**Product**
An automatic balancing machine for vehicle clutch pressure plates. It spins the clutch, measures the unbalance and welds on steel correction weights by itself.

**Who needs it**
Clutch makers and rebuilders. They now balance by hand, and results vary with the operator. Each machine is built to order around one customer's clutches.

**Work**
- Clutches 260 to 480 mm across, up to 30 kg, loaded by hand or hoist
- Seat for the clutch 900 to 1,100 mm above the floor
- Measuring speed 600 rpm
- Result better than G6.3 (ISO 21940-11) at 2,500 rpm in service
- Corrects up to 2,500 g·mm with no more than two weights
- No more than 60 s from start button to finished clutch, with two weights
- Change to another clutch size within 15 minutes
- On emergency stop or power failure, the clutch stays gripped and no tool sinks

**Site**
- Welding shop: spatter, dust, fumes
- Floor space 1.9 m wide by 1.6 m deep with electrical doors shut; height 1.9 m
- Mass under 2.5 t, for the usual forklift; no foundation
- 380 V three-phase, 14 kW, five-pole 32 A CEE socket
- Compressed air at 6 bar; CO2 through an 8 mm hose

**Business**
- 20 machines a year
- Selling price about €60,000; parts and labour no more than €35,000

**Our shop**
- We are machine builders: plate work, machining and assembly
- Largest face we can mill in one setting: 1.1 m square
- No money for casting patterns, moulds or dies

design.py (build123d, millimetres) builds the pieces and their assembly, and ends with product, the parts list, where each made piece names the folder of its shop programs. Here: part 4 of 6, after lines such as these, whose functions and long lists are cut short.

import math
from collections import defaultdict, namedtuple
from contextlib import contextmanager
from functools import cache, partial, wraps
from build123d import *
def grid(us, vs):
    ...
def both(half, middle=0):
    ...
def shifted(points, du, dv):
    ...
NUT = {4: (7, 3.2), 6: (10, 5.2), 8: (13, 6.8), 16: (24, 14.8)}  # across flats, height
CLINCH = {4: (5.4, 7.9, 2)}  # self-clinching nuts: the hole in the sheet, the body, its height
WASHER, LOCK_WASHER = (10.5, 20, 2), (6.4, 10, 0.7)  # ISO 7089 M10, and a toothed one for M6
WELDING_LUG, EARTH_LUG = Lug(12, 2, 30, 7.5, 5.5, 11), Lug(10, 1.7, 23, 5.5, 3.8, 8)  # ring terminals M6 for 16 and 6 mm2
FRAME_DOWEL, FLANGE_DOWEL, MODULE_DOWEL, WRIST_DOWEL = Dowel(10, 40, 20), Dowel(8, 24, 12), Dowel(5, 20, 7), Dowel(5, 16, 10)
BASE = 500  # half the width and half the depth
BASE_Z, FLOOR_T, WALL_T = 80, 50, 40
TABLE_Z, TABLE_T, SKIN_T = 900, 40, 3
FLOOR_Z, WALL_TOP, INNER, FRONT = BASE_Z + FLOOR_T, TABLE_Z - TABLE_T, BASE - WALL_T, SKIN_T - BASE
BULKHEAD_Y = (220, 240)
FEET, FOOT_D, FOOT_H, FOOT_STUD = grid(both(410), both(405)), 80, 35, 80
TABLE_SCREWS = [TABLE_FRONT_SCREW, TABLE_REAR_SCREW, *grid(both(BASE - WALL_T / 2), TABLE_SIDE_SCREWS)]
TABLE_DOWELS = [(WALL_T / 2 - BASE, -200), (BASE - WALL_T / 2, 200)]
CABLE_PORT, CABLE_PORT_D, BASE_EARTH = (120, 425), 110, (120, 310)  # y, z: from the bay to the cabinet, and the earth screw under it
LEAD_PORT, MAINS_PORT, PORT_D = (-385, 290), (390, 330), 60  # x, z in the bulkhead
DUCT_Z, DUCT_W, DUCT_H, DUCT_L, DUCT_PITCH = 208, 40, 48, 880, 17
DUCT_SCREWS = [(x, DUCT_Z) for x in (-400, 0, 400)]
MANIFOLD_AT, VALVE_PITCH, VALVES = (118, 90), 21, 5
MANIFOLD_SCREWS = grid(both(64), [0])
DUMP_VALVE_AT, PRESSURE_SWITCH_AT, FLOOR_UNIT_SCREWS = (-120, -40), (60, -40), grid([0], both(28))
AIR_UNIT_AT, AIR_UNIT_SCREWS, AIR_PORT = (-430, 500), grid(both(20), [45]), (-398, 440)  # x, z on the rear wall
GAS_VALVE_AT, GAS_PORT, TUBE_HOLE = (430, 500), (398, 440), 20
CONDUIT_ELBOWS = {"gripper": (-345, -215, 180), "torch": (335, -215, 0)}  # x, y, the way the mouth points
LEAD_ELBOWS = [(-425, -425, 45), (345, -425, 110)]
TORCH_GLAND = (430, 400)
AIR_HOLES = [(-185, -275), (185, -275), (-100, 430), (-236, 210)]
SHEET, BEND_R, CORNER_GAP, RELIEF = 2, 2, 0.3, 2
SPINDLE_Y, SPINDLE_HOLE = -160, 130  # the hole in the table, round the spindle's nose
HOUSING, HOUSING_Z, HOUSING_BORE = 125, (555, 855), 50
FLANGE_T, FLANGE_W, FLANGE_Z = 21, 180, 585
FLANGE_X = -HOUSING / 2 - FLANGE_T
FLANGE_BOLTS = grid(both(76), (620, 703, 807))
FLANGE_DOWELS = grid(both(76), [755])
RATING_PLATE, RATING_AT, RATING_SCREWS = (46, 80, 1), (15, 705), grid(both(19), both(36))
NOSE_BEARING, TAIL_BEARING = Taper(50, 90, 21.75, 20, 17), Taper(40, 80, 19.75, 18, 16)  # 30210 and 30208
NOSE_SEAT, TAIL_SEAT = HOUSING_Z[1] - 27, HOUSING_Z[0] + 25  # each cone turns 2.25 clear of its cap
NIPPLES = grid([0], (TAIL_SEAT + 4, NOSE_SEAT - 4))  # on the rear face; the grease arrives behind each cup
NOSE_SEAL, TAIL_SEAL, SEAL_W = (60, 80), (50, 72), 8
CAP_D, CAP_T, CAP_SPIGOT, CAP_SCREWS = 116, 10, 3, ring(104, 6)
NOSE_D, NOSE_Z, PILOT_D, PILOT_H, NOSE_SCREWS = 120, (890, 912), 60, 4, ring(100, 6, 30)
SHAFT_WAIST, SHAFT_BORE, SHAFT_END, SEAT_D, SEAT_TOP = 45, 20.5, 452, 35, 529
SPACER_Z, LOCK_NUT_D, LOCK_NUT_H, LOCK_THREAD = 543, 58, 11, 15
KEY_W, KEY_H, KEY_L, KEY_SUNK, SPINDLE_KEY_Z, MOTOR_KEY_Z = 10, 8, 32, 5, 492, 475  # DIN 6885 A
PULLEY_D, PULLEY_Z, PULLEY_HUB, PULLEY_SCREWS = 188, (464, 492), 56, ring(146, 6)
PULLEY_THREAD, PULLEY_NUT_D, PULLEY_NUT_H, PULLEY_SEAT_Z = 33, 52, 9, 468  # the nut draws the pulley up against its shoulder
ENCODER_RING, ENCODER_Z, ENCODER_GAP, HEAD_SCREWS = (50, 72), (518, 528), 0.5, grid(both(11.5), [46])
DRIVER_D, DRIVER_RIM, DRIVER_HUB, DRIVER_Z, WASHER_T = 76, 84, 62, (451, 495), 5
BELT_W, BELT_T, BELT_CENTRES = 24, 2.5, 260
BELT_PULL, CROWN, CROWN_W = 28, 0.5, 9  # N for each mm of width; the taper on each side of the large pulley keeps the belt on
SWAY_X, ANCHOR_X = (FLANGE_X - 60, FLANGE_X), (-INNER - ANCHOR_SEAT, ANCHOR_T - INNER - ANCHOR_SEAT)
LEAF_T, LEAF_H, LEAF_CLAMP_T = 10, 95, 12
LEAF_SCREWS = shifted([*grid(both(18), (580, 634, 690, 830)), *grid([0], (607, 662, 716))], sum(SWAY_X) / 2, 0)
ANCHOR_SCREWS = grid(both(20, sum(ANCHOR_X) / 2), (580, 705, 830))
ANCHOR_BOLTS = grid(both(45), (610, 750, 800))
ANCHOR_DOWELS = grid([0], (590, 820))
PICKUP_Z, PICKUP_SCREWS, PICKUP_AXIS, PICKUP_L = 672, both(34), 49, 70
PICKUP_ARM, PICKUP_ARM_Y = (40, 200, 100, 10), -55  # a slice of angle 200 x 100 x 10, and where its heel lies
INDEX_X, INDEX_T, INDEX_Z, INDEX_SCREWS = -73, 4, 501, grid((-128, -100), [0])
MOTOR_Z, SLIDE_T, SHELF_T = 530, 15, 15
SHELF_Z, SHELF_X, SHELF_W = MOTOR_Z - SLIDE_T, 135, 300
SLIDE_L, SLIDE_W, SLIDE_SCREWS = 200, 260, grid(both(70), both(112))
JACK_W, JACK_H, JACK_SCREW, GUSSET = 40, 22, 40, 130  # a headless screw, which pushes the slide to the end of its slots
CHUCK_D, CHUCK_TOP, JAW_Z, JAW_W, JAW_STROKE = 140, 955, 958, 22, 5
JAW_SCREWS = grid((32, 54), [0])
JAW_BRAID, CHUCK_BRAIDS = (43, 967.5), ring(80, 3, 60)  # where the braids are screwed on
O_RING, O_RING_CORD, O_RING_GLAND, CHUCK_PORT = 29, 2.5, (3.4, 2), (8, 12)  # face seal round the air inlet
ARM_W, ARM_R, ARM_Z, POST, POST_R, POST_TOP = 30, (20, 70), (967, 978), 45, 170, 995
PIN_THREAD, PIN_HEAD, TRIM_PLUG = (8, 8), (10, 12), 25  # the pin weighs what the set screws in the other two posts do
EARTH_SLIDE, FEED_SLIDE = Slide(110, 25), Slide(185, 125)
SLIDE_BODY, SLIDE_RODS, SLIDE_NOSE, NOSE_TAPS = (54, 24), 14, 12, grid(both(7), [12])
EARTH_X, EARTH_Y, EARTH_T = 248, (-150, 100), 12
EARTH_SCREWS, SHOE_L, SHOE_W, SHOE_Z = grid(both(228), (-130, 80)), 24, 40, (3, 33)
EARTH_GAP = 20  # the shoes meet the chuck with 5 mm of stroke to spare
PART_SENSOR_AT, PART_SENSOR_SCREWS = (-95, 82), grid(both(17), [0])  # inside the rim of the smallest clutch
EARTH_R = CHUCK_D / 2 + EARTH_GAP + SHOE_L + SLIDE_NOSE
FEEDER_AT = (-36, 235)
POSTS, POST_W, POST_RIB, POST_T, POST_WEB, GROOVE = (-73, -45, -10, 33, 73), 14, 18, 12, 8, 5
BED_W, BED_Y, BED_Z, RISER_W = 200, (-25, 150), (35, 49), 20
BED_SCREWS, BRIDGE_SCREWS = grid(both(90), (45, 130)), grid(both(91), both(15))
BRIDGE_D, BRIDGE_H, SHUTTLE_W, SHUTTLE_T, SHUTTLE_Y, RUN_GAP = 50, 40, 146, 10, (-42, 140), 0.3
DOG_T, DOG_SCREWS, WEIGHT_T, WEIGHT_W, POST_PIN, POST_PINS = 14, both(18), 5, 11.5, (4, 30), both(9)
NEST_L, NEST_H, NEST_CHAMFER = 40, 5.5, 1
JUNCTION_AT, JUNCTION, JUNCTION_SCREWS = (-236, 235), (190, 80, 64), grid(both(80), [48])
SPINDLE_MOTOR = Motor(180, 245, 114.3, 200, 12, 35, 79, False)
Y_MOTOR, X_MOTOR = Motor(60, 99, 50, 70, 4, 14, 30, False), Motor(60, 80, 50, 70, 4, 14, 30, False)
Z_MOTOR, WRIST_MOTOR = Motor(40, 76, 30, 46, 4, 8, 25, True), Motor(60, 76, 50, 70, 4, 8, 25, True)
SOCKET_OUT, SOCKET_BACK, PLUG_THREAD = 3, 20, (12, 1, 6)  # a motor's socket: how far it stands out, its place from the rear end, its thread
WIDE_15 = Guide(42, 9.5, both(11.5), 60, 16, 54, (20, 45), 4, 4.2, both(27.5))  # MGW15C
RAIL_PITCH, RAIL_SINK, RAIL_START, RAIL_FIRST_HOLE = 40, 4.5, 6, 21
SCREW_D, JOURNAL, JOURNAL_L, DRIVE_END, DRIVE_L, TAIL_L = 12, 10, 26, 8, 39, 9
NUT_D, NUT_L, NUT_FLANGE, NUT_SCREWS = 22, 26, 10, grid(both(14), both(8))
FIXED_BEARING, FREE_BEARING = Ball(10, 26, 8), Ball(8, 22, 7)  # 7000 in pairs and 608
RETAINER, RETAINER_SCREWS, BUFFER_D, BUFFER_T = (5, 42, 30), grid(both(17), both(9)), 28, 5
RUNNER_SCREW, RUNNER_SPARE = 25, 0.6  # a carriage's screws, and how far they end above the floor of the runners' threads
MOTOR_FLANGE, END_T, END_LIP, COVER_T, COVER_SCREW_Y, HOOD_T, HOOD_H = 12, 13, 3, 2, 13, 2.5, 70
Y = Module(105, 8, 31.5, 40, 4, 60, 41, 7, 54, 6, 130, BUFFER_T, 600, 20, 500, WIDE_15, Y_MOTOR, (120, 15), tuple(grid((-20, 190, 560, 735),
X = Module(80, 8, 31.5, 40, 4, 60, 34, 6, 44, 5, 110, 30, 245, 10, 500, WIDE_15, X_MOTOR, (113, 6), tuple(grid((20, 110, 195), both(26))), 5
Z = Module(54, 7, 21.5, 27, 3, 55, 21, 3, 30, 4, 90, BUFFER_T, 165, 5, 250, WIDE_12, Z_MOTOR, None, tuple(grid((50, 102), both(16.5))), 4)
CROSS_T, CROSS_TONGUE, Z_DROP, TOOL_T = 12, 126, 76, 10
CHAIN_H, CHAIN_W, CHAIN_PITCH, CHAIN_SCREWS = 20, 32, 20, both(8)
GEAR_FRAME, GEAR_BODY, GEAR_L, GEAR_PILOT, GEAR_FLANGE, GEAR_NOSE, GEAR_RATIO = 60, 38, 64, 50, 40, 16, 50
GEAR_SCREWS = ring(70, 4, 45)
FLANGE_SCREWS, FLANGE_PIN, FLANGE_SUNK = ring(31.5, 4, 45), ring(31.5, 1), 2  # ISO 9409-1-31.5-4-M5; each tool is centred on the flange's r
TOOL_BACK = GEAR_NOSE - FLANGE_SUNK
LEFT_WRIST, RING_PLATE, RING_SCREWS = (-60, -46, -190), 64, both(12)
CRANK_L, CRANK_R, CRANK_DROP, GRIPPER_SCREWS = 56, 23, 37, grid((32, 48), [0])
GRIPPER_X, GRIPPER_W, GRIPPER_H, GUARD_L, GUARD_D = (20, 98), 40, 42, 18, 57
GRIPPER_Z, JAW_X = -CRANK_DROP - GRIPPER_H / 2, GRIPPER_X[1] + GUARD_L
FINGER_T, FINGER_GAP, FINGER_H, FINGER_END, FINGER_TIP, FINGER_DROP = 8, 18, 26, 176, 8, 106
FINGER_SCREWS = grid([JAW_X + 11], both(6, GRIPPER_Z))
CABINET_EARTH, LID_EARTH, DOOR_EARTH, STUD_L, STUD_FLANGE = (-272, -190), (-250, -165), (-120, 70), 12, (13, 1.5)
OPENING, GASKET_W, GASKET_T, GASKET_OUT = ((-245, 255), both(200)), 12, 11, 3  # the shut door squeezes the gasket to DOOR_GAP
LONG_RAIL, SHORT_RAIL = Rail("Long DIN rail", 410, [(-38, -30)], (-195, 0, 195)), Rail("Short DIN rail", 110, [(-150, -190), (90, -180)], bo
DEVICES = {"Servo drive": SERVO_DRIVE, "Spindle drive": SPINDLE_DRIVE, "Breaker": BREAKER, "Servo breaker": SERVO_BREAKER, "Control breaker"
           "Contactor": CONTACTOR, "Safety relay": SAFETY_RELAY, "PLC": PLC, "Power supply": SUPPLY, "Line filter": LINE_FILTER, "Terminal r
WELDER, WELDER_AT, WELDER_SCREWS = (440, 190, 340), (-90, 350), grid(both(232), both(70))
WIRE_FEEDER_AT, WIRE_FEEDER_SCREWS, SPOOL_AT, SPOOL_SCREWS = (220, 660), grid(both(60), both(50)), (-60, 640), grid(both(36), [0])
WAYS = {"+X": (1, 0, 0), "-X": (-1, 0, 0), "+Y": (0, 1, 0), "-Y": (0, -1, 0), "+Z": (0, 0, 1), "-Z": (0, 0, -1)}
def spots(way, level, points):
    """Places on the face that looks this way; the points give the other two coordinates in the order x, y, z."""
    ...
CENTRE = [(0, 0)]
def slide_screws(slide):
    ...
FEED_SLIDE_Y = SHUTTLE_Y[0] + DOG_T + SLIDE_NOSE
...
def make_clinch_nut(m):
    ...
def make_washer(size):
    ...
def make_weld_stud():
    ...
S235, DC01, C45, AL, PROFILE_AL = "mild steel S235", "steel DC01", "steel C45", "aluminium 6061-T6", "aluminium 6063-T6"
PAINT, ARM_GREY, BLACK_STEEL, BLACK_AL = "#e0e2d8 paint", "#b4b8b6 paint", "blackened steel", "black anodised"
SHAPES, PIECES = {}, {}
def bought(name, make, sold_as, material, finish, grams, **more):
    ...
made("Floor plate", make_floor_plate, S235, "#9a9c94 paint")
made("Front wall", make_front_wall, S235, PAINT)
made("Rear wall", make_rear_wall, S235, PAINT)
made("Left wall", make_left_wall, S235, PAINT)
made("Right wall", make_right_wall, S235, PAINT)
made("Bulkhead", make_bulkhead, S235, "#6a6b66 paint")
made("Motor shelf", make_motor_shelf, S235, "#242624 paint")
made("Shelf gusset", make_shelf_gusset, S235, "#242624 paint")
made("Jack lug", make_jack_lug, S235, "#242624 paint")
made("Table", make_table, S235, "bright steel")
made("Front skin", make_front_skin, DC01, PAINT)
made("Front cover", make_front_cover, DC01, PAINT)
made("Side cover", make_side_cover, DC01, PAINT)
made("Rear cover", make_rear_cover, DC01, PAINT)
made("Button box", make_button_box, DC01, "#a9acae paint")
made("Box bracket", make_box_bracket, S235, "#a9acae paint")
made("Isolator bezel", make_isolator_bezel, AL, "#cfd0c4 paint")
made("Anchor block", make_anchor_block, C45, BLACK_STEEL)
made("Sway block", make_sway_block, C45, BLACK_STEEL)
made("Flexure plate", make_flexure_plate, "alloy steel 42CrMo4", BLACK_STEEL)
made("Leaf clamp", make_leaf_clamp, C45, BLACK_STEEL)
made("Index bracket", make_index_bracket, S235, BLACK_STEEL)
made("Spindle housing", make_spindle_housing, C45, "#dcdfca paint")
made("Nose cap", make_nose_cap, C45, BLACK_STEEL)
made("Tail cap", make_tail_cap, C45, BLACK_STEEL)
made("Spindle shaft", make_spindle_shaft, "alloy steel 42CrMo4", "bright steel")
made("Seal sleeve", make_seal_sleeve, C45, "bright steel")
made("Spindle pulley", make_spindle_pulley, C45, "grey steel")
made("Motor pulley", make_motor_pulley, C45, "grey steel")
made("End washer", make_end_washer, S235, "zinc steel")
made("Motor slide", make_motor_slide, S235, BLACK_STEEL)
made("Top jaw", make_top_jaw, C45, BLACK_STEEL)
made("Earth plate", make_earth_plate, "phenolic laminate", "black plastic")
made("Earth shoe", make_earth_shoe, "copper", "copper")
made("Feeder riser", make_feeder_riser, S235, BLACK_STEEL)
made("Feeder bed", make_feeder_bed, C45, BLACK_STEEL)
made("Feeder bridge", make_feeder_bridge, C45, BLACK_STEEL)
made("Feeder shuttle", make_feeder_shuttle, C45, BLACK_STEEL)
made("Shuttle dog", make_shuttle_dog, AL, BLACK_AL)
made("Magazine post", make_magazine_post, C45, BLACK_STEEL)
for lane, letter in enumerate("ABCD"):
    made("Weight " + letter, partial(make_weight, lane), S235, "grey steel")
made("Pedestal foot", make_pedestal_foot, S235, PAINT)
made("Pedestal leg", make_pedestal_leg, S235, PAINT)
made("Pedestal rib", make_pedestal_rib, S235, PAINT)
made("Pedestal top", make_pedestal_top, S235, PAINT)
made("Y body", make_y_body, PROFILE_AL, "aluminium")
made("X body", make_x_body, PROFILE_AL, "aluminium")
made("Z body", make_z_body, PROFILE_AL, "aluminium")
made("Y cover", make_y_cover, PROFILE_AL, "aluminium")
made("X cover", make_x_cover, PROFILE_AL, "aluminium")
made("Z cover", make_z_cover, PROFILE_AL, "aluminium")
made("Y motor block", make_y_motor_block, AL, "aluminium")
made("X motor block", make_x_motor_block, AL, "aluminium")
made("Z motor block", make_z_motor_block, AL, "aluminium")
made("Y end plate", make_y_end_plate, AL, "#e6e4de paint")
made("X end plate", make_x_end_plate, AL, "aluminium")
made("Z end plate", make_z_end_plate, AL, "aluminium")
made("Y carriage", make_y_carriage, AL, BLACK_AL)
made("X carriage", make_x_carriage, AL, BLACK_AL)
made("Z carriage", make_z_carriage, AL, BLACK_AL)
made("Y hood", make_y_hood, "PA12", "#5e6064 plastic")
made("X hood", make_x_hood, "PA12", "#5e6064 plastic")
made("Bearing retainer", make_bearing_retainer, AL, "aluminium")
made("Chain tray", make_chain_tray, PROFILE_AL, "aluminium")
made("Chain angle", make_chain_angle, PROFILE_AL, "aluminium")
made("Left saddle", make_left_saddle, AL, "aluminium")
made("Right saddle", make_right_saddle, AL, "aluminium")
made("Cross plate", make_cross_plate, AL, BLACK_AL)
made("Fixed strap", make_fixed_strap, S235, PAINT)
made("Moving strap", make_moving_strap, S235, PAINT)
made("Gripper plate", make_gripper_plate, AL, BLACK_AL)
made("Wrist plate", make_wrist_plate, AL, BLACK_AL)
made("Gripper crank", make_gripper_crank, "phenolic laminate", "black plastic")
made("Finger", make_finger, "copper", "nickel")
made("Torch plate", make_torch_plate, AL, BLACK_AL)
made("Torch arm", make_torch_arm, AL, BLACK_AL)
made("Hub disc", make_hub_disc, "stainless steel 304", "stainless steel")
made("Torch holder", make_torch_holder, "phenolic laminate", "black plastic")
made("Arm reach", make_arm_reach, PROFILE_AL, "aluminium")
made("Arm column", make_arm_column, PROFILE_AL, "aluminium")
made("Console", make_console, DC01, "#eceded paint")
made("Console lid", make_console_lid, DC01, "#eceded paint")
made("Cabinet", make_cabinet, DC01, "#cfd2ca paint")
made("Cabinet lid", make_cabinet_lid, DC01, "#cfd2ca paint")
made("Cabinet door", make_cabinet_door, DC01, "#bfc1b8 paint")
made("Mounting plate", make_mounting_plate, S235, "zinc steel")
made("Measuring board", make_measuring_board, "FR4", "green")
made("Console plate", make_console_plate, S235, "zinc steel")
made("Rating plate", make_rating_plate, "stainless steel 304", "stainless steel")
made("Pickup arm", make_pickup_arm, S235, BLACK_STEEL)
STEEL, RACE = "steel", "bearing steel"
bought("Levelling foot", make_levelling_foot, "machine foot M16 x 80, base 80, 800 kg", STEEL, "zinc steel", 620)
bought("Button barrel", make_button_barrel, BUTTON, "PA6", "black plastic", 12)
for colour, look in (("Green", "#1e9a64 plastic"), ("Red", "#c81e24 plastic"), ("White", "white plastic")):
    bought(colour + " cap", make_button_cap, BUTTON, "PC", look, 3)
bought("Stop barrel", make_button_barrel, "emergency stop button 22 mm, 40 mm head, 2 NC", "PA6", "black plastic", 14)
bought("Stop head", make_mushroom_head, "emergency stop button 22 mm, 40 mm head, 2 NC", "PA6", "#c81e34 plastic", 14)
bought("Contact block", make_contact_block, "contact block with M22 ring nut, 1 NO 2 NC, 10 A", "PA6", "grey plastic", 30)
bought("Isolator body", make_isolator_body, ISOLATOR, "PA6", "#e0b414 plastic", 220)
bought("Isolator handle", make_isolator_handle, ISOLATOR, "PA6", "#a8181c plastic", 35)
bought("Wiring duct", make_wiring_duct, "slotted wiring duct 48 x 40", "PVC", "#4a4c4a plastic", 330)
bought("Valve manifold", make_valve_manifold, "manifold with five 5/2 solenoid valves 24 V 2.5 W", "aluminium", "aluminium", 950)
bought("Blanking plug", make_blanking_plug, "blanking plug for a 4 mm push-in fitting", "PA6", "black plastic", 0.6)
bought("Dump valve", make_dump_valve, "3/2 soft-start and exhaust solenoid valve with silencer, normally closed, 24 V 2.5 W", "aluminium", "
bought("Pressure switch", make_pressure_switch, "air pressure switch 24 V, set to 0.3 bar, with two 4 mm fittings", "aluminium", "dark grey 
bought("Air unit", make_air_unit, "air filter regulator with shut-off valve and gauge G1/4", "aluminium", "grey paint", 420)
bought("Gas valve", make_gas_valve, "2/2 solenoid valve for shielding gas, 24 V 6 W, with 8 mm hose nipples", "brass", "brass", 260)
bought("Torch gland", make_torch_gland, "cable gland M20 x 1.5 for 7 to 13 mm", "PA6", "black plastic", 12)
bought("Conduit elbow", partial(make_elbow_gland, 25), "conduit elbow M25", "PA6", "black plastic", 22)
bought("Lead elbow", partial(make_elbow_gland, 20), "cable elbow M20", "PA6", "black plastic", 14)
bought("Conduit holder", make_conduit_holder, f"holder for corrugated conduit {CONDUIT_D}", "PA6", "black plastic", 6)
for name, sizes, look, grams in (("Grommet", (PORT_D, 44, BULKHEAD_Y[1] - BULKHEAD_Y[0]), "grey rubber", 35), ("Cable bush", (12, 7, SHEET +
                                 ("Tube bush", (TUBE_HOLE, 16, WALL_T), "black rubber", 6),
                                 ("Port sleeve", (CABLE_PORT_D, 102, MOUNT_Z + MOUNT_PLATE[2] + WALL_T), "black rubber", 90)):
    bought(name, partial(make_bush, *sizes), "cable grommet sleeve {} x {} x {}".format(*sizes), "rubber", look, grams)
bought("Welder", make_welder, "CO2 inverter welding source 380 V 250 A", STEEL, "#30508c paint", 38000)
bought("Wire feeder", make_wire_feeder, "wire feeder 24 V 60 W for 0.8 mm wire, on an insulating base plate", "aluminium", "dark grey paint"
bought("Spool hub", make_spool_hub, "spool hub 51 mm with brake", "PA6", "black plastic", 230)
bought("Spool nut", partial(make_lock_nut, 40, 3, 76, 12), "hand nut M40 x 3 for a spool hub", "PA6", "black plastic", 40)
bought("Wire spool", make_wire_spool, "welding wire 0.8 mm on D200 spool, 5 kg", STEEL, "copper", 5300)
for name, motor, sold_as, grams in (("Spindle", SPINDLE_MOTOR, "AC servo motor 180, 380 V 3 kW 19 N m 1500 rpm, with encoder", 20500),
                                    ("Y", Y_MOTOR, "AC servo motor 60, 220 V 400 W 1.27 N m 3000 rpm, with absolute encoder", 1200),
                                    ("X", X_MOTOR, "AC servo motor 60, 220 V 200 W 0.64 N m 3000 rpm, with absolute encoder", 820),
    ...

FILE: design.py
for name, size, sold_as, grams in (("Nose", NOSE_BEARING, "taper roller bearing 30210, 50 x 90 x 21.75", 540),
                                   ("Tail", TAIL_BEARING, "taper roller bearing 30208, 40 x 80 x 19.75", 420)):
    bought(name + " bearing cup", partial(make_taper_cup, size), sold_as, RACE, "ground steel", grams // 3)
    bought(name + " bearing cone", partial(make_taper_cone, size), sold_as, RACE, "ground steel", 2 * grams // 3)
for name, size, sold_as, grams in (("Fixed", FIXED_BEARING, "angular contact ball bearing 7000, 10 x 26 x 8", 20),
                                   ("Free", FREE_BEARING, "deep groove ball bearing 608, 8 x 22 x 7", 12)):
    bought(name + " bearing outer ring", partial(make_ball_outer, size), sold_as, RACE, "ground steel", grams // 2)
    bought(name + " bearing inner ring", partial(make_ball_inner, size), sold_as, RACE, "ground steel", grams // 2)
bought("Nose seal", partial(make_shaft_seal, NOSE_SEAL), "rotary shaft seal 60 x 80 x 8, type A, nbr", "rubber", "black rubber", 39)
bought("Tail seal", partial(make_shaft_seal, TAIL_SEAL), "rotary shaft seal 50 x 72 x 8, type A, nbr", "rubber", "black rubber", 35)
bought("Spindle nut", partial(make_lock_nut, TAIL_BEARING.bore, 1.5, LOCK_NUT_D, LOCK_NUT_H), "shaft nut KMK 8 with locking screw, M40 x 1.5", STEEL, BLACK_STEEL, 110)
bought("Pulley nut", partial(make_lock_nut, PULLEY_THREAD, 1.5, PULLEY_NUT_D, PULLEY_NUT_H), "shaft nut with locking screw, M33 x 1.5", STEEL, BLACK_STEEL, 80)
bought("Grease nipple", make_grease_nipple, "cone-head lubricating nipple M6", STEEL, "zinc steel", 3.1)
ENCODER = "bearingless magnetic ring encoder 50 x 72, 4096 pulses a turn, 5 V"
bought("Encoder ring", make_encoder_ring, "magnetic ring of a " + ENCODER, STEEL, "grey steel", 150)
bought("Encoder head", make_encoder_head, "read head of a " + ENCODER, "zinc", "black paint", 30)
bought("Motor plug", make_motor_plug, "keyed hybrid servo plug M12 x 1, straight", "zinc", "black plastic", 22)
bought("Angled motor plug", make_angled_plug, "keyed hybrid servo plug M12 x 1, angled", "zinc", "black plastic", 26)
bought("Screw lock nut", partial(make_lock_nut, JOURNAL, 1, 17, 8), "precision shaft nut with locking screw, M10 x 1", STEEL, BLACK_STEEL, 8)
bought("Parallel key", make_parallel_key, "parallel key DIN 6885 A 10 x 8 x 32", STEEL, "bright steel", 19)
bought("Belt", make_belt, "endless flat belt 24 x 2.5, corded rubber", "rubber", "black rubber", 75, flexible=True)
bought("Union rotor", make_union_rotor, "rotary air union M22 x 1.5, 1500 rpm", STEEL, "bright steel", 60)
bought("Union body", make_union_body, "rotary air union M22 x 1.5, 1500 rpm", "aluminium", BLACK_AL, 20)
bought("Vibration pickup", make_vibration_pickup, "moving-coil vibration velocity sensor with spring-loaded plunger, 100 mV per mm/s", STEEL, "#202224 paint", 650)
bought("Index switch", make_index_switch, "inductive proximity switch M8, 24 V, range 2 mm", "brass", "nickel", 18)
bought("Part sensor", make_part_sensor, "photoelectric sensor with background suppression, 24 V, range 20 to 80 mm", "PC", "black plastic", 18)
CHUCK = "three-jaw chuck 140 with tongue-and-groove jaws and built-in air cylinder, closed by springs with 1500 N on each jaw"
bought("Chuck body", make_chuck_body, CHUCK, STEEL, "bright steel", 4200)
bought("Master jaw", make_master_jaw, CHUCK, STEEL, BLACK_STEEL, 150)
bought("O-ring", make_o_ring, "O-ring 29 x 2.5, nbr", "rubber", "black rubber", 1)
bought("Locating pin", make_locating_pin, "hardened locating pin, head 10 x 12, thread M8 x 8 with locking patch", STEEL, BLACK_STEEL, 9.5)
bought("Shoulder screw", make_shoulder_screw, "shoulder screw ISO 7379, 6 x 12, M5", STEEL, BLACK_STEEL, 6.7)
bought("Grooved pin", make_grooved_pin, "full-length grooved pin 4 x 30, steel, ISO 8740", STEEL, "bright steel", 3)
for name, slide, grams in (("Earth", EARTH_SLIDE, 380), ("Feed", FEED_SLIDE, 620)):
    sold_as = f"twin-rod air cylinder 16 x {slide.stroke}, with end switches"
    bought(name + " cylinder", partial(make_slide_body, slide), sold_as, "aluminium", BLACK_AL, round(0.7 * grams))
    bought(name + " rods", partial(make_slide_rods, slide), sold_as, STEEL, "bright steel", round(0.3 * grams))
bought("Throttle", make_throttle, "air flow control fitting M5", "brass", "brass", 14)
bought("Cable lug", partial(make_ring_terminal, WELDING_LUG), "bare ring terminal 16 mm2, M6", "copper", "tin", 4.9)
bought("Earth lug", partial(make_ring_terminal, EARTH_LUG), "bare ring terminal 6 mm2, M6", "copper", "tin", 2.1)
bought("Earth stud", make_weld_stud, f"earthing weld stud M6 x {STUD_L} with flange {STUD_FLANGE[0]}, copper plated", S235, "copper plated steel", 4)
bought("Lock washer", partial(make_washer, LOCK_WASHER), "toothed lock washer M6, 6.4 x 10 x 0.7", "spring steel", "zinc steel", 0.3)
bought("Junction box", make_junction_box, "sensor junction box 190 x 80 x 64", "ABS", "#ececea plastic", 420)
for letter, m in (("Y", Y), ("X", X), ("Z", Z)):
    rail, screw = f"wide profile rail {m.guide.rail} with carriages, {m.room - 8:.0f} long", f"ball screw and nut {SCREW_D} x {m.lead}, thread {m.room:.0f} long"
    bought(letter + " rail", partial(make_rail, m), rail, RACE, "ground steel", round(m.room * m.guide.rail * m.guide.rail_h * 0.0073))
    bought(letter + " runner", partial(make_guide_block, m), rail, RACE, "ground steel", 140 if m.guide is WIDE_15 else 71)
    bought(letter + " ball screw", partial(make_ball_screw, m), screw, RACE, "bright steel", round(0.8 * m.room + 25))
    bought(letter + " ball nut", make_ball_nut, screw, RACE, "grey steel", 110)
bought("Large coupling", partial(make_coupling, Y_MOTOR.shaft), "bellows clamp coupling 26 x 30, bores 8 and 14", "aluminium", "aluminium", 32)
bought("Small coupling", partial(make_coupling, Z_MOTOR.shaft), "bellows clamp coupling 26 x 30, bores 8 and 8", "aluminium", "aluminium", 35)
for name, length in (("Buffer ring", BUFFER_T), ("Buffer sleeve", X.buffer)):
    bought(name, partial(make_buffer_ring, length), f"rubber stop {BUFFER_D} x {SCREW_D + 2} x {length}", "rubber", "black rubber", round(0.55 * length))
GEARHEAD = f"planetary reducer 60 with flange output and clamp hub, {GEAR_RATIO} to 1, 16 N m"
bought("Gearhead case", make_gearhead_case, GEARHEAD, "aluminium", "aluminium", 480)
bought("Gearhead output", make_gearhead_output, GEARHEAD, STEEL, "bright steel", 380)
bought("Gearhead sun", make_gearhead_sun, GEARHEAD, STEEL, "bright steel", 60)
AIR_GRIPPER = "parallel air gripper with cylinder 25, 65 N, with end switches"
bought("Gripper body", make_gripper_body, AIR_GRIPPER, "aluminium", "#e8e8e6 paint", 300)
bought("Gripper guide", make_gripper_guide, AIR_GRIPPER, STEEL, BLACK_STEEL, 130)
bought("Gripper jaw", make_gripper_jaw, AIR_GRIPPER, STEEL, "grey steel", 22)
bought("Torch", make_torch, "CO2 machine welding torch 250 A, barrel 24", "brass", "#1a1a1a paint", 430)
bought("Torch boot", make_torch_boot, "CO2 machine welding torch 250 A, barrel 24", "PA6", "#5a2420 plastic", 30)
bought("Star knob", make_star_knob, "aluminium star knob 42 with stud M8 x 20", "aluminium", "aluminium", 45)
for name, make, sold_as, grams in (("Wall joint", make_wall_joint, "support arm wall joint 55", 2300), ("Swing joint", make_swing_joint, "support arm wall joint 55", 2100),
                                   ("Arm elbow", make_arm_elbow, "support arm elbow 55", 1500),
                                   ("Top coupling", make_top_coupling, "support arm turning coupling 55", 850),
                                   ("Screen flange", make_screen_flange, "support arm turning coupling 55", 550)):
    bought(name, make, sold_as, "aluminium", ARM_GREY, grams)
bought("Clamping lever", make_clamping_lever, "clamping lever 78 with stud M8 x 30", "zinc", "black paint", 135)
bought("Touch panel", make_touch_panel, "touch panel 10.4 inch, 24 V 17 W", "ABS", "#2a2c32 plastic", 1800)
bought("Display glass", make_display_glass, "touch panel 10.4 inch, 24 V 17 W", "glass", "#aab2c0 plastic", 170)
bought("Hinge fixed leaf", make_hinge_fixed, "door hinge 50 with tapped leaves and stop at 90 degrees", STEEL, "zinc steel", 45)
bought("Hinge moving leaf", make_hinge_moving, "door hinge 50 with tapped leaves and stop at 90 degrees", STEEL, "zinc steel", 25)
bought("Door gasket", make_door_gasket, f"self-adhesive foam gasket strip {GASKET_W} x {GASKET_T}, 1.9 m", "foam", "black rubber", 35, flexible=True)
LOCK = "quarter-turn cabinet lock M22 with lockable wing handle"
bought("Lock housing", make_lock_housing, LOCK, "zinc", "black paint", 32)
bought("Lock handle", make_lock_handle, LOCK, "zinc", "black paint", 70)
bought("Lock ring", make_lock_ring, "lock nut M22 x 1.5 for a quarter-turn lock", STEEL, "zinc steel", 8)
bought("Lock cam", make_lock_cam, "cam 35 for a quarter-turn lock", STEEL, "zinc steel", 14)
bought("Filter fan", make_filter_fan, "filter fan 150, 24 V 6 W", "ABS", "#b0aea8 plastic", 480)
bought("Filter mat", make_filter_mat, "filter fan 150, 24 V 6 W", "foam", "#8a8884 plastic", 5)
bought("Outlet filter", make_outlet_filter, "outlet filter 150", "ABS", "#b0aea8 plastic", 170)
bought("Outlet mat", make_filter_mat, "outlet filter 150", "foam", "#8a8884 plastic", 5)
for rail in (LONG_RAIL, SHORT_RAIL):
    bought(rail.name, partial(make_din_rail, rail.length, rail.screws), f"top-hat rail 35 x 7.5, EN 60715, {rail.length} long", STEEL, "zinc steel", round(0.37 * rail.length))
bought("Spacer", make_spacer, "spacer sleeve 8.4 x 16 x 6", STEEL, "zinc steel", 7)
for name, sold_as, look, grams in (("Servo drive", "servo drive 220 V 400 W 8.5 A peak, with brake output and safe torque off", "dark grey plastic", 900),
                                   ("Spindle drive", "servo drive 380 V 3 kW 28 A peak, with braking resistor, second encoder input, standstill contact and safe torque off", "dark grey plastic", 2700),
                                   ("Breaker", "circuit breaker 3 pole C16", "white plastic", 380), ("Contactor", "contactor 3 pole 32 A, coil 24 V", "grey plastic", 520),
                                   ("Servo breaker", "circuit breaker 3 pole D16", "white plastic", 380), ("Control breaker", "circuit breaker 2 pole C4", "white plastic", 250),
                                   ("Safety relay", "safety relay, two channels, with delayed contacts, 24 V", "yellow plastic", 200),
                                   ("PLC", "PLC 24 V with motion bus, 32 inputs and 16 outputs", "grey plastic", 650),
                                   ("Power supply", "power supply 220 V to 24 V 120 W", "aluminium", 600), ("Line filter", "mains filter 3 phase and neutral, 36 A", "zinc steel", 1100),
                                   ("Terminal rail", "terminal row with earth, 41 A", "grey plastic", 260)):
    bought(name, partial(make_device, name), sold_as + ", with spring clip for the 35 mm rail" * DEVICES[name].clips, "PC", look, grams)
bought("Standoff", make_standoff, "brass standoff M3 x 10, male and female", "brass", "brass", 2)
bought("Mains gland", make_mains_gland, "cable gland M25 for 13 to 18 mm", "PA6", "grey plastic", 20)
bought("Mains plug", make_mains_plug, "CEE mains plug, 5 pole, 400 V 32 A", "PA6", "#b8242a plastic", 260)
bought("Gland nut", make_gland_nut, "gland lock nut M25 x 1.5", "PA6", "grey plastic", 3)

SCREW_KINDS = {"Cap": "ISO4762", "Button": "ISO7380", "Sunk": "ISO10642", "Set": "ISO4026"}


def screw(kind, m, length):
    name = f"{kind} screw M{m}x{length}"
    SHAPES[name] = partial(make_screw, SCREW_KINDS[kind], m, length)
    PIECES[name] = {"bought": f"{SCREW_KINDS[kind]} M{m}x{length}", "finish": BLACK_STEEL if kind in ("Cap", "Sunk") and m > 3 else "zinc steel"}
    return name


def dowel_pin(size):
    name = f"Dowel {size.d}x{size.length}"
    bought(name, partial(make_dowel, *size[:2]), f"hardened dowel pin {size.d} m6 x {size.length}, steel, ISO 8734", STEEL, "ground steel", round(0.00617 * size.d ** 2 * size.length, 1))
    return name


def nut(m):
    SHAPES[f"Nut M{m}"], PIECES[f"Nut M{m}"] = partial(make_nut, m), {"bought": f"ISO4032 M{m}", "finish": "zinc steel"}
    return f"Nut M{m}"


for m in CLINCH:
    SHAPES[f"Clinch nut M{m}"], PIECES[f"Clinch nut M{m}"] = partial(make_clinch_nut, m), {"bought": f"CLINCH M{m}", "finish": "zinc steel"}
SHAPES["Washer M10"], PIECES["Washer M10"] = partial(make_washer, WASHER), {"bought": "ISO7089 M10", "finish": "zinc steel"}


# ---------------------------------------------------------------- the assembly line: every copy's place, body and step

PLACES, BODIES, ORDER = defaultdict(list), {"frame": []}, []
JOINS, JOINTS, COUPLES, DRIVES, STOPS, SLINGS, TOOLS, CABLES, BRAIDS = [], [], [], [], [], [], [], [], []
benches, HERE = [ORDER], Location()
OVER = Rot(180, 0, 0)


def point(frame, *at):
    return [round(v, 3) for v in (frame * Pos(*at)).position]


def heading(frame, way):
    return [round(v, 5) for v in (frame * Pos(*WAYS[way])).position - frame.position]


def on(origin, x_dir, z_dir):
    return Location(Plane(origin, x_dir=WAYS[x_dir], z_dir=WAYS[z_dir]))


def place(name, at, body="frame"):
    PLACES[name].append(at)
    copy = f"{name}-{len(PLACES[name])}"
    BODIES.setdefault(body, []).append(copy)
    return copy


def fit(copies, frame=HERE, way=None, travel=100, **more):
    benches[-1].append({"put": copies, **({"from": heading(frame, way), "travel": travel} if way else {}), **more})
    return copies


def put(name, at, body="frame", way=None, travel=100, **more):
    return fit([place(name, at, body)], at, way, travel, **more)[0]


def bolt(frame, places, kind, m, length, body="frame", travel=0):
    """Screws whose heads bear on these places; those that point one way go in together. On what turns or travels they get threadlocker, which no join names"""
    by_way, copies = defaultdict(list), []
    for at in places:
        by_way[tuple(heading(frame * at, "+Z"))].append(frame * at)
    for row in by_way.values():
        copies += fit([place(screw(kind, m, length), at, body) for at in row], row[0], "+Z", max(travel, length + 2))
    return copies


@contextmanager
def bench(name, frame, way, travel):
    """What is put within is built aside, and then goes in as one."""
    benches.append([])
    yield
    steps = benches.pop()
    benches[-1].append({"group": name, "steps": steps})
    fit(["@" + name], frame, way, travel)


def join(how, first, *others):
    JOINS.extend([first, other, how] for other in others)


def dowel(frame, places, size, through, *pieces, body="frame"):
    """Dowels driven through a piece of this thickness; the places lie on the face of the piece behind it, which keeps them."""
    pins = [place(dowel_pin(size), frame * at * Pos(0, 0, -size.deep), body) for at in places]
    for pin in fit(pins, frame * places[0], "+Z", size.deep + through + 2):
        join("press", pin, *pieces)


def clinch(sheet, frame, places, m, body="frame"):
    """Nuts that are pressed in from behind the sheet, at the holes that open on these places."""
    for at in places:
        join("press", put(f"Clinch nut M{m}", frame * at * Pos(0, 0, -SHEET) * OVER, body, "+Z", 4), sheet)


def lay_lug(name, size, at, body="frame"):
    """A ring terminal and its lock washer; gives the place of the nut or the screw's head."""
    put(name, at, body, "+Z", 20)
    put("Lock washer", at * Pos(0, 0, size.thickness), body, "+Z", 20)
    return at * Pos(0, 0, size.thickness + LOCK_WASHER[2])


def earth_stud(sheet, at, body="frame"):
    """A stud welded on, with the lug of an earth wire under its nut."""
    join("weld", put("Earth stud", at, body, "+Z", 20), sheet)
    put(nut(6), lay_lug("Earth lug", EARTH_LUG, at * Pos(0, 0, STUD_FLANGE[1]) * Rot(0, 0, -90), body), body, "+Z", 20)


def joint(name, kind, parent, frame, way, span=None, **more):
    JOINTS.append({"name": name, "type": kind, "on": parent, "moves": name, "at": point(frame, 0, 0, 0),
                   "axis": heading(frame, way), **({"range": list(span)} if span else {}), **more})


def drive(name, by, rated, peak, speed, brake=False):
    DRIVES.append({"joint": name, "by": list(by), "rated": round(rated), "peak": round(peak), "speed": speed, "brake": brake})


def pair(first, second, at, bodies, way=None, travel=100):
    """The fixed and the moving part of a bought unit."""
    return fit([place(first, at, bodies[0]), place(second, at, bodies[1])], at, way, travel)


def build_base():
    floor = put("Floor plate", HERE)
    bulkhead = put("Bulkhead", HERE, way="+Z", travel=750)
    left, right = put("Left wall", HERE, way="-X"), put("Right wall", HERE, way="+X")
    spindle = Pos(0, SPINDLE_Y, 0)
    shelf = put("Motor shelf", spindle, way="-Y", travel=500)
    gussets = [put("Shelf gusset", spindle * Pos(INNER, y, SHELF_Z - SHELF_T), way="-Z", travel=140) for y in both(SHELF_W / 2 - 65)]
    lug = put("Jack lug", spindle * Pos(SHELF_X, 0, SHELF_Z), way="+Z", travel=400)
    rear, front = put("Rear wall", HERE, way="+Y"), put("Front wall", HERE, way="-Y")
    for plate in (floor, front, rear):  # MAG fillet welds
        join("weld", plate, left, right)
    join("weld", floor, front, rear, bulkhead)
    join("weld", bulkhead, left, right)
    join("weld", right, shelf, *gussets)
    join("weld", shelf, lug, *gussets)
    for k, (x, y) in enumerate(FEET):
        with bench(f"foot {k + 1}", HERE, "-Z", 60):
            put("Levelling foot", Pos(x, y, 0))
            put(nut(16), Pos(x, y, BASE_Z - NUT[16][1]), way="+Z", travel=55)


def build_bay():
    duct = on((0, BULKHEAD_Y[0], DUCT_Z), "+X", "-Y")
    put("Wiring duct", duct, way="+Z", travel=60)
    bolt(duct, spots("+Z", 2, shifted(DUCT_SCREWS, 0, -DUCT_Z)), "Button", 5, 12, travel=60)
    for x, z in (LEAD_PORT, MAINS_PORT):
        join("press", put("Grommet", on((x, BULKHEAD_Y[0], z), "+X", "-Y"), way="+Z", travel=40), "Bulkhead-1")
    manifold = Pos(*MANIFOLD_AT, FLOOR_Z)
    put("Valve manifold", manifold, way="+Z", travel=750)
    bolt(manifold, spots("+Z", 22, MANIFOLD_SCREWS), "Cap", 5, 30)
    join("press", put("Blanking plug", manifold * Pos(VALVE_X[0], 20, 68), way="+Z", travel=30), "Valve manifold-1")
    for name, at in (("Dump valve", DUMP_VALVE_AT), ("Pressure switch", PRESSURE_SWITCH_AT)):
        put(name, Pos(*at, FLOOR_Z), way="+Z", travel=750)
        bolt(Pos(*at, FLOOR_Z), spots("+Z", 4, FLOOR_UNIT_SCREWS), "Cap", 5, 12)
    for name, (x, z), port in (("Air unit", AIR_UNIT_AT, AIR_PORT), ("Gas valve", GAS_VALVE_AT, GAS_PORT)):
        join("press", put("Tube bush", spots("+Y", BASE, [port])[0], way="+Z", travel=50), "Rear wall-1")
        put(name, Pos(x, BASE, z), way="+Y")
        bolt(Pos(x, BASE, z), spots("+Y", 3, AIR_UNIT_SCREWS), "Cap", 5, 12)
    bolt(lay_lug("Earth lug", EARTH_LUG, on((INNER, *BASE_EARTH), "+Z", "-X")), [HERE], "Cap", 6, 12)
    welder = Pos(*WELDER_AT, FLOOR_Z)
    put("Welder", welder, way="+Z", travel=750)
    bolt(welder, spots("+Z", 4, WELDER_SCREWS), "Cap", 8, 16, travel=750)
    feeder = Pos(WIRE_FEEDER_AT[0], BULKHEAD_Y[1], WIRE_FEEDER_AT[1])
    put("Wire feeder", feeder, way="+Y", travel=300)
    bolt(feeder, spots("+Y", 5, WIRE_FEEDER_SCREWS), "Cap", 6, 16)
    spool = on((SPOOL_AT[0], BULKHEAD_Y[1], SPOOL_AT[1]), "+X", "+Y")
    put("Spool hub", spool, way="+Z", travel=300)
    bolt(spool, spots("+Z", 5, SPOOL_SCREWS), "Cap", 6, 16)
    put("Wire spool", spool, way="+Z", travel=300)
    put("Spool nut", spool * Pos(0, 0, 85), way="+Z", travel=300)


def seal_cap(name, at, way, travel):
    with bench(name.lower() + " cap", at, way, travel):
        join("press", put(name + " cap", at), put(name + " seal", at * Pos(0, 0, CAP_T) * OVER, way="-Z", travel=20))

def build_spindle():
    at, turning = Pos(0, SPINDLE_Y, 0), ("frame", "spindle")
    with bench("measuring unit", at, "+Z", 450):
        sway = put("Sway block", at)
        arm = at * on((SWAY_X[0], PICKUP_ARM_Y, PICKUP_Z), "-Z", "+Y")
        put("Pickup arm", arm, way="+Y")
        bolt(at, spots("-X", SWAY_X[0] - PICKUP_ARM[3], grid(PICKUP_SCREWS, [PICKUP_Z])), "Cap", 6, 20)
        for way, y in zip(("-Y", "+Y"), both(FLANGE_W / 2)):
            out = WAYS[way][1]
            put("Flexure plate", at * Pos(0, y + out * LEAF_T / 2, 0), way=way)
            put("Leaf clamp", at * Pos(sum(SWAY_X) / 2, y + out * LEAF_T, 0) * Rot(0, 0, 90 + 90 * out), way="-Y")
            bolt(at, spots(way, y + out * (LEAF_T + LEAF_CLAMP_T - 6), LEAF_SCREWS), "Cap", 8, 25)
        with bench("anchor", at, "-X", 100):
            anchor, pickup = put("Anchor block", at), at * Pos(ANCHOR_X[1], 0, PICKUP_Z)
            put("Vibration pickup", pickup, way="+X")
            bolt(pickup, spots("+X", 6, grid([0], PICKUP_SCREWS)), "Cap", 6, 16)
        for way, y in zip(("-Y", "+Y"), both(FLANGE_W / 2 + LEAF_T)):
            bolt(at, spots(way, y, ANCHOR_SCREWS), "Cap", 10, 25)
        with bench("index switch", at, "-Z", 30):
            put("Index switch", at * Pos(INDEX_X, 0, INDEX_Z))
            put(nut(8), at * Pos(INDEX_X, 0, HOUSING_Z[0] - INDEX_T - NUT[8][1]), way="+Z", travel=30)
            put("Index bracket", at, way="+Z", travel=30)
            put(nut(8), at * Pos(INDEX_X, 0, HOUSING_Z[0]), way="+Z", travel=20)
        bolt(at, spots("-Z", HOUSING_Z[0] - INDEX_T, INDEX_SCREWS), "Cap", 5, 12)
        with bench("spindle unit", at, "+X", 200):
            housing = put("Spindle housing", at)
            nose, tail = at * Pos(0, 0, NOSE_SEAT), at * Pos(0, 0, TAIL_SEAT) * OVER
            join("press", housing, put("Nose bearing cup", nose, way="+Z"), put("Tail bearing cup", tail, way="+Z"))
            nose_cap, tail_cap = at * Pos(0, 0, HOUSING_Z[1]), at * Pos(0, 0, HOUSING_Z[0]) * OVER
            with bench("spindle shaft", at, "+Z", 420):  # the cone is pressed home on the bench, with the cap hanging behind it
                shaft = put("Spindle shaft", at, "spindle")
                seal_cap("Nose", nose_cap, "-Z", 440)
                join("press", shaft, put("Nose bearing cone", nose, "spindle", "-Z", 420))
            bolt(nose_cap, spots("+Z", CAP_T, CAP_SCREWS), "Cap", 6, 20)
            join("press", shaft, put("Tail bearing cone", tail, "spindle", "+Z", 150))
            put("Seal sleeve", at * Pos(0, 0, SPACER_Z), "spindle", "-Z", 120)
            seal_cap("Tail", tail_cap, "+Z", 120)
            bolt(tail_cap, spots("+Z", CAP_T, CAP_SCREWS), "Cap", 6, 20)
            put("Spindle nut", at * Pos(0, 0, SPACER_Z) * OVER, "spindle", "+Z")
            put("Encoder head", at, way="-Z")
            bolt(at, spots("-Z", HOUSING_Z[0] - CAP_T - 4, HEAD_SCREWS), "Cap", 4, 12)
            put("Parallel key", at * Pos(0, 0, SPINDLE_KEY_Z), "spindle", "+X", 40)
            with bench("spindle pulley", at, "-Z", 90):
                pulley = put("Spindle pulley", at, "spindle")
                join("press", pulley, put("Encoder ring", at, "spindle", "+Z", 30))
                flag, *trims, counterweight = sorted(PULLEY_SCREWS)
                bolt(at, spots("+Z", PULLEY_Z[1], [flag]) + spots("-Z", PULLEY_Z[0], [counterweight]), "Cap", 8, 12, "spindle")
                bolt(at, spots("+Z", PULLEY_Z[1] - 1, trims), "Set", 8, 12, "spindle")
            put("Pulley nut", at * Pos(0, 0, PULLEY_Z[0]) * OVER, "spindle", "+Z", 30)
            pair("Union body", "Union rotor", at * Pos(0, 0, SHAFT_END), turning, "-Z", 30)
            fit([place("Grease nipple", at * p) for p in spots("+Y", HOUSING / 2, NIPPLES)], at, "+Y", 20)
            plate = at * on((RATING_AT[0], -HOUSING / 2, RATING_AT[1]), "+X", "-Y")
            put("Rating plate", plate, way="+Z", travel=20)
            bolt(plate, spots("+Z", RATING_PLATE[2], RATING_SCREWS), "Button", 3, 6)
        bolt(at, spots("+X", -HOUSING / 2, FLANGE_BOLTS), "Cap", 12, 35)
        dowel(at, spots("+X", FLANGE_X, FLANGE_DOWELS), FLANGE_DOWEL, FLANGE_T, sway, housing)
    bolt(at, spots("-X", -BASE, ANCHOR_BOLTS), "Sunk", 12, 60)
    dowel(at, spots("-X", ANCHOR_X[0], ANCHOR_DOWELS), FRAME_DOWEL, WALL_T, anchor, "Left wall-1")
    joint("spindle", "hinge", "frame", at * Pos(0, 0, NOSE_Z[1]), "+Z")

    drive_at = at * Pos(BELT_CENTRES, 0, 0)
    motor_at = drive_at * Pos(0, 0, MOTOR_Z) * OVER
    with bench("spindle drive", at, "+Z", 450):
        put("Motor slide", drive_at)
        motor = pair("Spindle motor", "Spindle rotor", motor_at, ("frame", "spindle motor"), "-Z")
        bolt(motor_at, spots("-Z", -motor_ear(SPINDLE_MOTOR), motor_holes(SPINDLE_MOTOR)), "Cap", 12, 30)
        put("Parallel key", drive_at * Pos(0, 0, MOTOR_KEY_Z), "spindle motor", "+X", 40)
        driver = put("Motor pulley", drive_at, "spindle motor", "-Z", 60)
        bolt(drive_at, spots("+Y", SEAT_D / 2 + 12, [(0, DRIVER_Z[0] + 5)]), "Set", 6, 12, "spindle motor")
        put("End washer", drive_at * Pos(0, 0, DRIVER_Z[0]), "spindle motor", "-Z", 20)
        bolt(drive_at, spots("-Z", DRIVER_Z[0] - WASHER_T, CENTRE), "Cap", 12, 25, "spindle motor")
    belt = put("Belt", at, in_place="wound")
    jack = at * spots("-X", SHELF_X, [(0, SHELF_Z + 9)])[0]
    with bench("jack screw", jack, "+Z", JACK_SCREW + 2):  # it tightens the belt
        bolt(jack, spots("+Z", SHELF_X - BELT_CENTRES + SLIDE_L / 2 + JACK_SCREW, CENTRE), "Set", 8, JACK_SCREW)
        put(nut(8), jack, way="-Z", travel=JACK_SCREW)
    fit([place("Washer M10", drive_at * Pos(x, y, MOTOR_Z)) for x, y in SLIDE_SCREWS], at, "+Z", 10)
    bolt(drive_at, spots("+Z", MOTOR_Z + WASHER[2], SLIDE_SCREWS), "Cap", 10, 30)
    joint("spindle motor", "hinge", "frame", drive_at * Pos(0, 0, MOTOR_Z), "+Z")
    COUPLES.append({"follows": "spindle motor", "drive": "spindle", "between": [driver, pulley], "belt": belt})
    ratio = (PULLEY_D + BELT_T) / (DRIVER_D + BELT_T)
    drive("spindle", motor, 19 * ratio * 0.97, BELT_PULL * BELT_W * PULLEY_D / 2000, 3600)  # the drive holds its peak to what the belt grips


def build_table():
    with bench("table", HERE, "+Z", 100):
        table = put("Table", HERE)
        join("press", table, *fit([place("Tube bush", at) for at in spots("-Z", WALL_TOP, AIR_HOLES)], HERE, "-Z", 50))
    bolt(HERE, spots("+Z", TABLE_Z, TABLE_SCREWS), "Sunk", 12, 60)
    for at, wall in zip(spots("+Z", WALL_TOP, TABLE_DOWELS), ("Left wall-1", "Right wall-1")):
        dowel(HERE, [at], FRAME_DOWEL, TABLE_T, wall, table)
    for name, elbows in (("Conduit elbow", CONDUIT_ELBOWS.values()), ("Lead elbow", LEAD_ELBOWS)):
        fit([place(name, Pos(x, y, TABLE_Z) * Rot(0, 0, turn)) for x, y, turn in elbows], HERE, "+Z", 30)
    put("Torch gland", Pos(*TORCH_GLAND, TABLE_Z), way="+Z", travel=30)
    plate = Pos(0, SPINDLE_Y, TABLE_Z)
    put("Earth plate", plate, way="+Z")
    bolt(plate, spots("+Z", EARTH_T, EARTH_SCREWS), "Sunk", 8, 25)
    sensor = plate * Pos(*PART_SENSOR_AT, EARTH_T)
    put("Part sensor", sensor, way="+Z")
    bolt(sensor, spots("+Z", 3, PART_SENSOR_SCREWS), "Cap", 4, 12)
    for name, side in (("left earth", -1), ("right earth", 1)):
        at = plate * Pos(side * EARTH_R, 0, EARTH_T) * Rot(0, 0, 90 + 90 * side)
        with bench(name, at, "+Z", 60):
            cylinder = air_slide("Earth", EARTH_SLIDE, at, name, "-Y" if side < 0 else "+Y", EARTH_GAP)
            STOPS.append({"joint": name, "at": EARTH_GAP, "between": [put("Earth shoe", at, name, "+X"), "Chuck body-1"]})
            bolt(at, spots("+X", SLIDE_NOSE + SHOE_L - 7, NOSE_TAPS), "Cap", 4, 25, name)
            lug = at * Pos(SLIDE_NOSE + SHOE_L / 2, 0, SHOE_Z[1]) * Rot(0, 0, 90 * side)
            bolt(lay_lug("Cable lug", WELDING_LUG, lug, name), [HERE], "Cap", 6, 12, name)
        bolt(at, spots("+Z", SLIDE_BODY[1], slide_screws(EARTH_SLIDE)), "Cap", 5, 35)
        drive(name, cylinder, 160, 240, 100)

    at = Pos(0, SPINDLE_Y, 0) * Rot(0, 0, 180)
    jaws = {f"jaw {k + 1}": at * Rot(0, 0, 120 * k) for k in range(3)}
    put("O-ring", at * Pos(0, 0, NOSE_Z[1] + PILOT_H + O_RING_GLAND[1] / 2), "spindle", "+Z", 20)
    chuck, *masters = fit([place("Chuck body", at, "spindle"), *[place("Master jaw", jaw, name) for name, jaw in jaws.items()]], at, "+Z")
    bolt(at, spots("+Z", CHUCK_TOP - 9, NOSE_SCREWS), "Cap", 8, 50, "spindle")
    for (name, jaw), master in zip(jaws.items(), masters):
        on_jaw, on_chuck = jaw * on((JAW_BRAID[0], ARM_W / 2, JAW_BRAID[1]), "+X", "+Y"), jaw * Pos(*CHUCK_BRAIDS[0], CHUCK_TOP) * Rot(0, 0, 60)
        bolt(lay_lug("Cable lug", WELDING_LUG, on_chuck, "spindle"), [HERE], "Cap", 6, 10, "spindle")
        with bench("top " + name, jaw, "+Z", 100):
            put("Top jaw", jaw, name)
            bolt(lay_lug("Cable lug", WELDING_LUG, on_jaw, name), [HERE], "Cap", 6, 10, name)
        BRAIDS.append((name, on_jaw, on_chuck))
        bolt(jaw, spots("+Z", ARM_Z[1] - 9, JAW_SCREWS), "Cap", 8, 20, name)
        joint(name, "slide", "spindle", jaw * Pos(CHUCK_D / 3, 0, JAW_Z), "+X", (0, JAW_STROKE))
        drive(name, (chuck, master), 1500, 1500, 20)  # one wedge moves all three jaws together
    put("Locating pin", at * Pos(POST_R, 0, POST_TOP), "jaw 1", "+Z", 30)
    for name in ("jaw 2", "jaw 3"):
        bolt(jaws[name], spots("+Z", POST_TOP - 1, [(POST_R, 0)]), "Set", PIN_THREAD[0], TRIM_PLUG, name)
    TOOLS.append({"on": chuck, "at": point(at, 0, 0, ARM_Z[1]), "payload_kg": 30})


def air_slide(name, slide, at, body, ports, travel):
    cylinder = pair(name + " cylinder", name + " rods", at, ("frame", body))
    y = WAYS[ports][1] * (SLIDE_BODY[0] / 2 + 4)
    fit([place("Throttle", at * port) for port in spots(ports, y, slide_ports(slide))], at, ports, 10)
    joint(body, "slide", "frame", at * Pos(0, 0, SLIDE_BODY[1] / 2), "+X", (0, travel))
    return cylinder


def build_feeder():
    at = Pos(*FEEDER_AT, TABLE_Z)
    slide = at * Pos(0, FEED_SLIDE_Y, 0) * Rot(0, 0, -90)
    with bench("feed cylinder", at, "+Z", 100):
        cylinder = air_slide("Feed", FEED_SLIDE, slide, "feeder", "-Y", FEED_SLIDE.stroke)
        put("Shuttle dog", at, "feeder", "-Y")
        bolt(at, spots("-Y", SHUTTLE_Y[0], NOSE_TAPS), "Cap", 4, 20, "feeder")
    bolt(slide, spots("+Z", SLIDE_BODY[1], slide_screws(FEED_SLIDE)), "Cap", 5, 35)
    fit([place("Feeder riser", at * Pos(x, 0, 0)) for x in sorted({x for x, _ in BED_SCREWS})], at, "+Z")
    put("Feeder bed", at, way="+Z")
    bolt(at, spots("+Z", BED_Z[1], BED_SCREWS), "Cap", 8, 70)
    shuttle = put("Feeder shuttle", at, "feeder", "+Z")
    fit([place("Shoulder screw", at * Pos(x, y, DOG_TOP), "feeder") for x, y in DOG_HOLES], at, "+Z", 30)
    for letter, (x, _) in zip("ABCD", LANES):
        join("rests", put("Weight " + letter, at * Pos(x, 0, SHUTTLE_TOP - NEST_H), "feeder", "+Z"), shuttle)  # 6, 9, 13 and 11 g; in use a stack stands on each
    with bench("magazine", at, "+Z", 100):
        bridge = put("Feeder bridge", at)
        posts = fit([place("Magazine post", at * Pos(x, -0.1, TUNNEL_TOP)) for x in POSTS], at, "+Z", 40)
        for x, post in zip(POSTS, posts):
            for pin in fit([place("Grooved pin", at * hole * Pos(0, 0, -POST_PIN[1])) for hole in spots("-Y", -BRIDGE_D / 2, grid([x], POST_PIN_Z))], at, "-Y", 35):
                join("press", pin, bridge, post)
        bolt(at, spots("-Y", -BRIDGE_D / 2, grid(POSTS, [POST_SCREW_Z])), "Cap", 4, 30)
    bolt(at, spots("+Z", BRIDGE_TOP, BRIDGE_SCREWS), "Cap", 6, 50)
    drive("feeder", cylinder, 160, 240, 200)
    box = Pos(*JUNCTION_AT, TABLE_Z)
    put("Junction box", box, way="+Z")
    bolt(box, spots("+Z", 4, JUNCTION_SCREWS), "Cap", 5, 12)


# What the control moves first, so that a tool passes its pedestal and the gripper turns below its Z module
CLEARED = {"gripper Y": {"gripper X": 176}, "torch X": {"torch wrist": -90}, "gripper wrist": {"gripper Z": 0}}


def cleared(name):
    return {"after": CLEARED[name]} if name in CLEARED else {}


def build_module(letter, m, at, where, fixed, moving):
    """One linear module, with its carriage this far from the bearing block."""
    rotor, axis, slider = moving + " screw", at * Pos(0, 0, m.axis) * Rot(0, 90, 0), at * Pos(where, 0, 0)
    turning, guide, level = (fixed, rotor), m.guide, at * Pos(0, 0, m.axis)
    body = put(letter + " body", at, fixed)
    fit([place(letter + " rail", at * Pos(0, 0, m.floor), fixed)], at, "+Z")
    bolt(at, spots("+Z", m.floor + guide.rail_h - RAIL_SINK, m.rail_holes), "Cap", 4, 12 if guide is WIDE_15 else 10, fixed)
    for x in guide.blocks:
        put(letter + " runner", slider * Pos(x, 0, m.floor), moving, "+X", m.room)
    put(letter + " carriage", slider, moving, "+Z")
    bolt(slider, spots("+Z", m.runner_head, carriage_screws(m)), "Cap", guide.screw, RUNNER_SCREW, moving)
    nut_at = slider * Pos(-m.carriage / 2, 0, m.axis)
    shaft, ball_nut = fit([place(letter + " ball screw", axis, rotor), place(letter + " ball nut", nut_at, moving)], at, "-X", m.room + 100)
    bolt(nut_at, spots("-X", 4.5 - NUT_FLANGE, NUT_SCREWS), "Cap", 4, 12, moving)
    with bench(moving + " motor block", at, "-X", 100):
        put(letter + " motor block", at, fixed)
        paired = [pair("Fixed bearing outer ring", "Fixed bearing inner ring", axis * Pos(0, 0, -k * FIXED_BEARING.width), turning, "+Z", 30)[1] for k in (2, 1)]
        retainer = put("Bearing retainer", level, fixed, "+X")
        bolt(level, spots("+X", RETAINER[0], RETAINER_SCREWS), "Cap", 3, 10, fixed)
        near = put("Buffer sleeve" if m is X else "Buffer ring", axis * Pos(0, 0, RETAINER[0]), fixed, "+Z")
    bolt(at, spots("-Z", 0, m.block_holes), "Sunk", 4, 12 if m is Z else 14, fixed)
    put("Screw lock nut", axis * Pos(0, 0, -2 * FIXED_BEARING.width) * OVER, rotor, "+Z", 70)
    far = put("Buffer ring", axis * Pos(0, 0, m.room) * OVER, fixed, "-Z", 20)
    _, inner = pair("Free bearing outer ring", "Free bearing inner ring", axis * Pos(0, 0, m.room), turning, "+Z", 20)  # pressed on by its inner ring, with the screw's drive end on the anvil
    plate = put(letter + " end plate", at, fixed, "+X", 30)
    bolt(at, spots("+X", m.room + END_T, m.end_holes), "Cap", 3, 20, fixed)
    coupling = put("Large coupling" if m.hood else "Small coupling", axis, rotor, "-Z", 60)
    motor_at = axis * Pos(0, 0, m.motor_x) * Rot(0, 0, 90 * (m is not Y))
    motor = pair(letter + " motor", letter + " rotor", motor_at, turning, "-Z", 40)
    bolt(motor_at, spots("-Z", -motor_ear(m.motor), motor_holes(m.motor)), "Cap", 4, 12, fixed)
    put(letter + " cover", at, fixed, "+Z")
    bolt(at, spots("+Z", m.height, m.cover_holes), "Button", 3, 6, fixed)
    if m.hood:
        put(letter + " hood", at, fixed, "-X", m.hood[0] + 10)
        bolt(at, hood_screws(m), "Button", 3, 8, fixed)
    join("glue", near, retainer)
    join("glue", far, plate)
    join("press", shaft, inner, *paired)
    join("clamp", coupling, shaft, motor[1])
    span = (m.near - where, m.near + m.stroke - where)
    joint(moving, "slide", fixed, slider * Pos(0, 0, m.axis), "+X", span, **cleared(moving))
    joint(rotor, "hinge", fixed, axis, "+Z")
    COUPLES.append({"follows": rotor, "drive": moving, "ratio": -360 / m.lead, "between": [shaft, ball_nut], "unit": True})
    STOPS.extend([{"joint": moving, "at": span[0], "between": [ball_nut, near]},
                  {"joint": moving, "at": span[1], "between": [f"{letter} carriage-{len(PLACES[letter + ' carriage'])}", far]}])
    thrust = {"Y": 1.27, "X": 0.64, "Z": 0.32}[letter] * 2000 * math.pi * 0.9 / m.lead
    drive(moving, motor, thrust, 3 * thrust, m.speed, m.motor.brake)
    return body, motor_at


def plug(name, motor, at, body):
    socket = at * Pos(0, -motor.frame / 2 - SOCKET_OUT, SOCKET_BACK - motor.length) * on((0, 0, 0), "+Z", "-Y")
    put(name, socket, body, "+Z", 20)


def build_chain(name, at, sizes, fixed, moving):
    """The fixed run, the moving run and the radius; the Y chain's fixed end is screwed from below."""
    run, free, radius = sizes
    below = name.endswith("Y chain")
    bought(name, partial(make_chain, *sizes, below), f"cable chain {CHAIN_H} x {CHAIN_W}, radius {radius}, with end brackets" + " and threaded inserts" * below,
           "PA6", "black plastic", round(0.3 * (run + free + math.pi * radius)), flexible=True)
    SLINGS.append([put(name, at, fixed, in_place="wound"), fixed, moving])
    floor = -radius - CHAIN_H / 2
    bolt(at, spots("-Z" if below else "+Z", floor - 3 if below else floor + 3, shifted(grid(CHAIN_SCREWS, [0]), -run, 0)), "Cap", 4, 10 if name.endswith("X chain") else 8, fixed)
    bolt(at, spots("+Z", radius - CHAIN_H / 2 + 3, shifted(grid(CHAIN_SCREWS, [0]), -free, 0)), "Cap", 4, 8, moving)
    return at, sizes


def build_wrist(name, at, parent, span, turn=0):
    """Gearhead and motor, built aside; z is the output's axis, and the output stands at this turn."""
    rotor, motor_at = name + " rotor", at * Pos(0, 0, -GEAR_L) * Rot(0, 0, 180 if name.startswith("torch") else 90)
    with bench(name, at, "-Z", 60):
        _, output, sun = fit([place("Gearhead case", at, parent), place("Gearhead output", at * Rot(0, 0, turn), name), place("Gearhead sun", at, rotor)])
        motor = pair("Wrist motor", "Wrist rotor", motor_at, (parent, rotor), "-Z", 40)
        bolt(motor_at, spots("-Z", -motor_ear(WRIST_MOTOR), motor_holes(WRIST_MOTOR)), "Cap", 4, 12, parent)
        plug("Angled motor plug", WRIST_MOTOR, motor_at, parent)
        dowel(at * Rot(0, 0, turn), spots("+Z", GEAR_NOSE, FLANGE_PIN), WRIST_DOWEL, 0, output, body=name)
    bolt(at, spots("+Z", TOOL_T, GEAR_SCREWS), "Sunk", 5, 20, parent)
    join("clamp", sun, motor[1])
    joint(name, "hinge", parent, at, "+Z", span, **cleared(name))
    joint(rotor, "hinge", parent, at, "+Z")
    COUPLES.append({"follows": rotor, "drive": name, "ratio": GEAR_RATIO, "between": [sun, output], "unit": True})
    drive(name, motor, 0.32 * GEAR_RATIO * 0.9, 32, 180, True)


def build_gripper(slider, body):
    wrist = slider * Pos(*LEFT_WRIST)
    put("Gripper plate", slider, body)
    put("Wrist plate", wrist, body, "-Y")
    bolt(wrist, spots("+Y", -LEFT_WRIST[1], grid([TOOL_T / 2], RING_SCREWS)), "Cap", 5, 16, body)
    build_wrist("gripper wrist", wrist * on((0, 0, 0), "+Y", "+X"), body, (-90, 90))
    hand, body = wrist * Pos(TOOL_BACK, 0, 0), "gripper wrist"
    put("Gripper crank", hand, body, "+X", 90)
    bolt(hand, spots("+X", 13, FLANGE_SCREWS), "Cap", 5, 20, body)
    jaws = {"rear finger": hand * Pos(0, FINGER_GAP / 2 + FINGER_T, GRIPPER_Z), "front finger": hand * Pos(0, -FINGER_GAP / 2 - FINGER_T, GRIPPER_Z) * OVER}
    unit, _, *moving = fit([place("Gripper body", hand, body), place("Gripper guide", hand, body), *[place("Gripper jaw", at, name) for name, at in jaws.items()]], hand, "-Z")
    bolt(hand, spots("-Z", -CRANK_DROP - GRIPPER_H + 5, GRIPPER_SCREWS), "Cap", 5, 50, body)
    for (name, at), jaw, side in zip(jaws.items(), moving, (1, -1)):
        put("Finger", hand * Pos(0, side * (FINGER_GAP + FINGER_T) / 2, 0), name, "+X")
        bolt(at, spots("+Y", 7, shifted(FINGER_SCREWS, 0, -GRIPPER_Z)), "Cap", 4, 14, name)
        joint(name, "slide", body, at * Pos(JAW_X, 0, 0), "-Y", (0, 4))
        drive(name, (unit, jaw), 45, 65, 50)  # one piston moves both fingers together
    TOOLS.append({"on": unit, "at": point(hand, FINGER_END - FINGER_TIP / 2, 0, -FINGER_DROP), "payload_kg": 2})
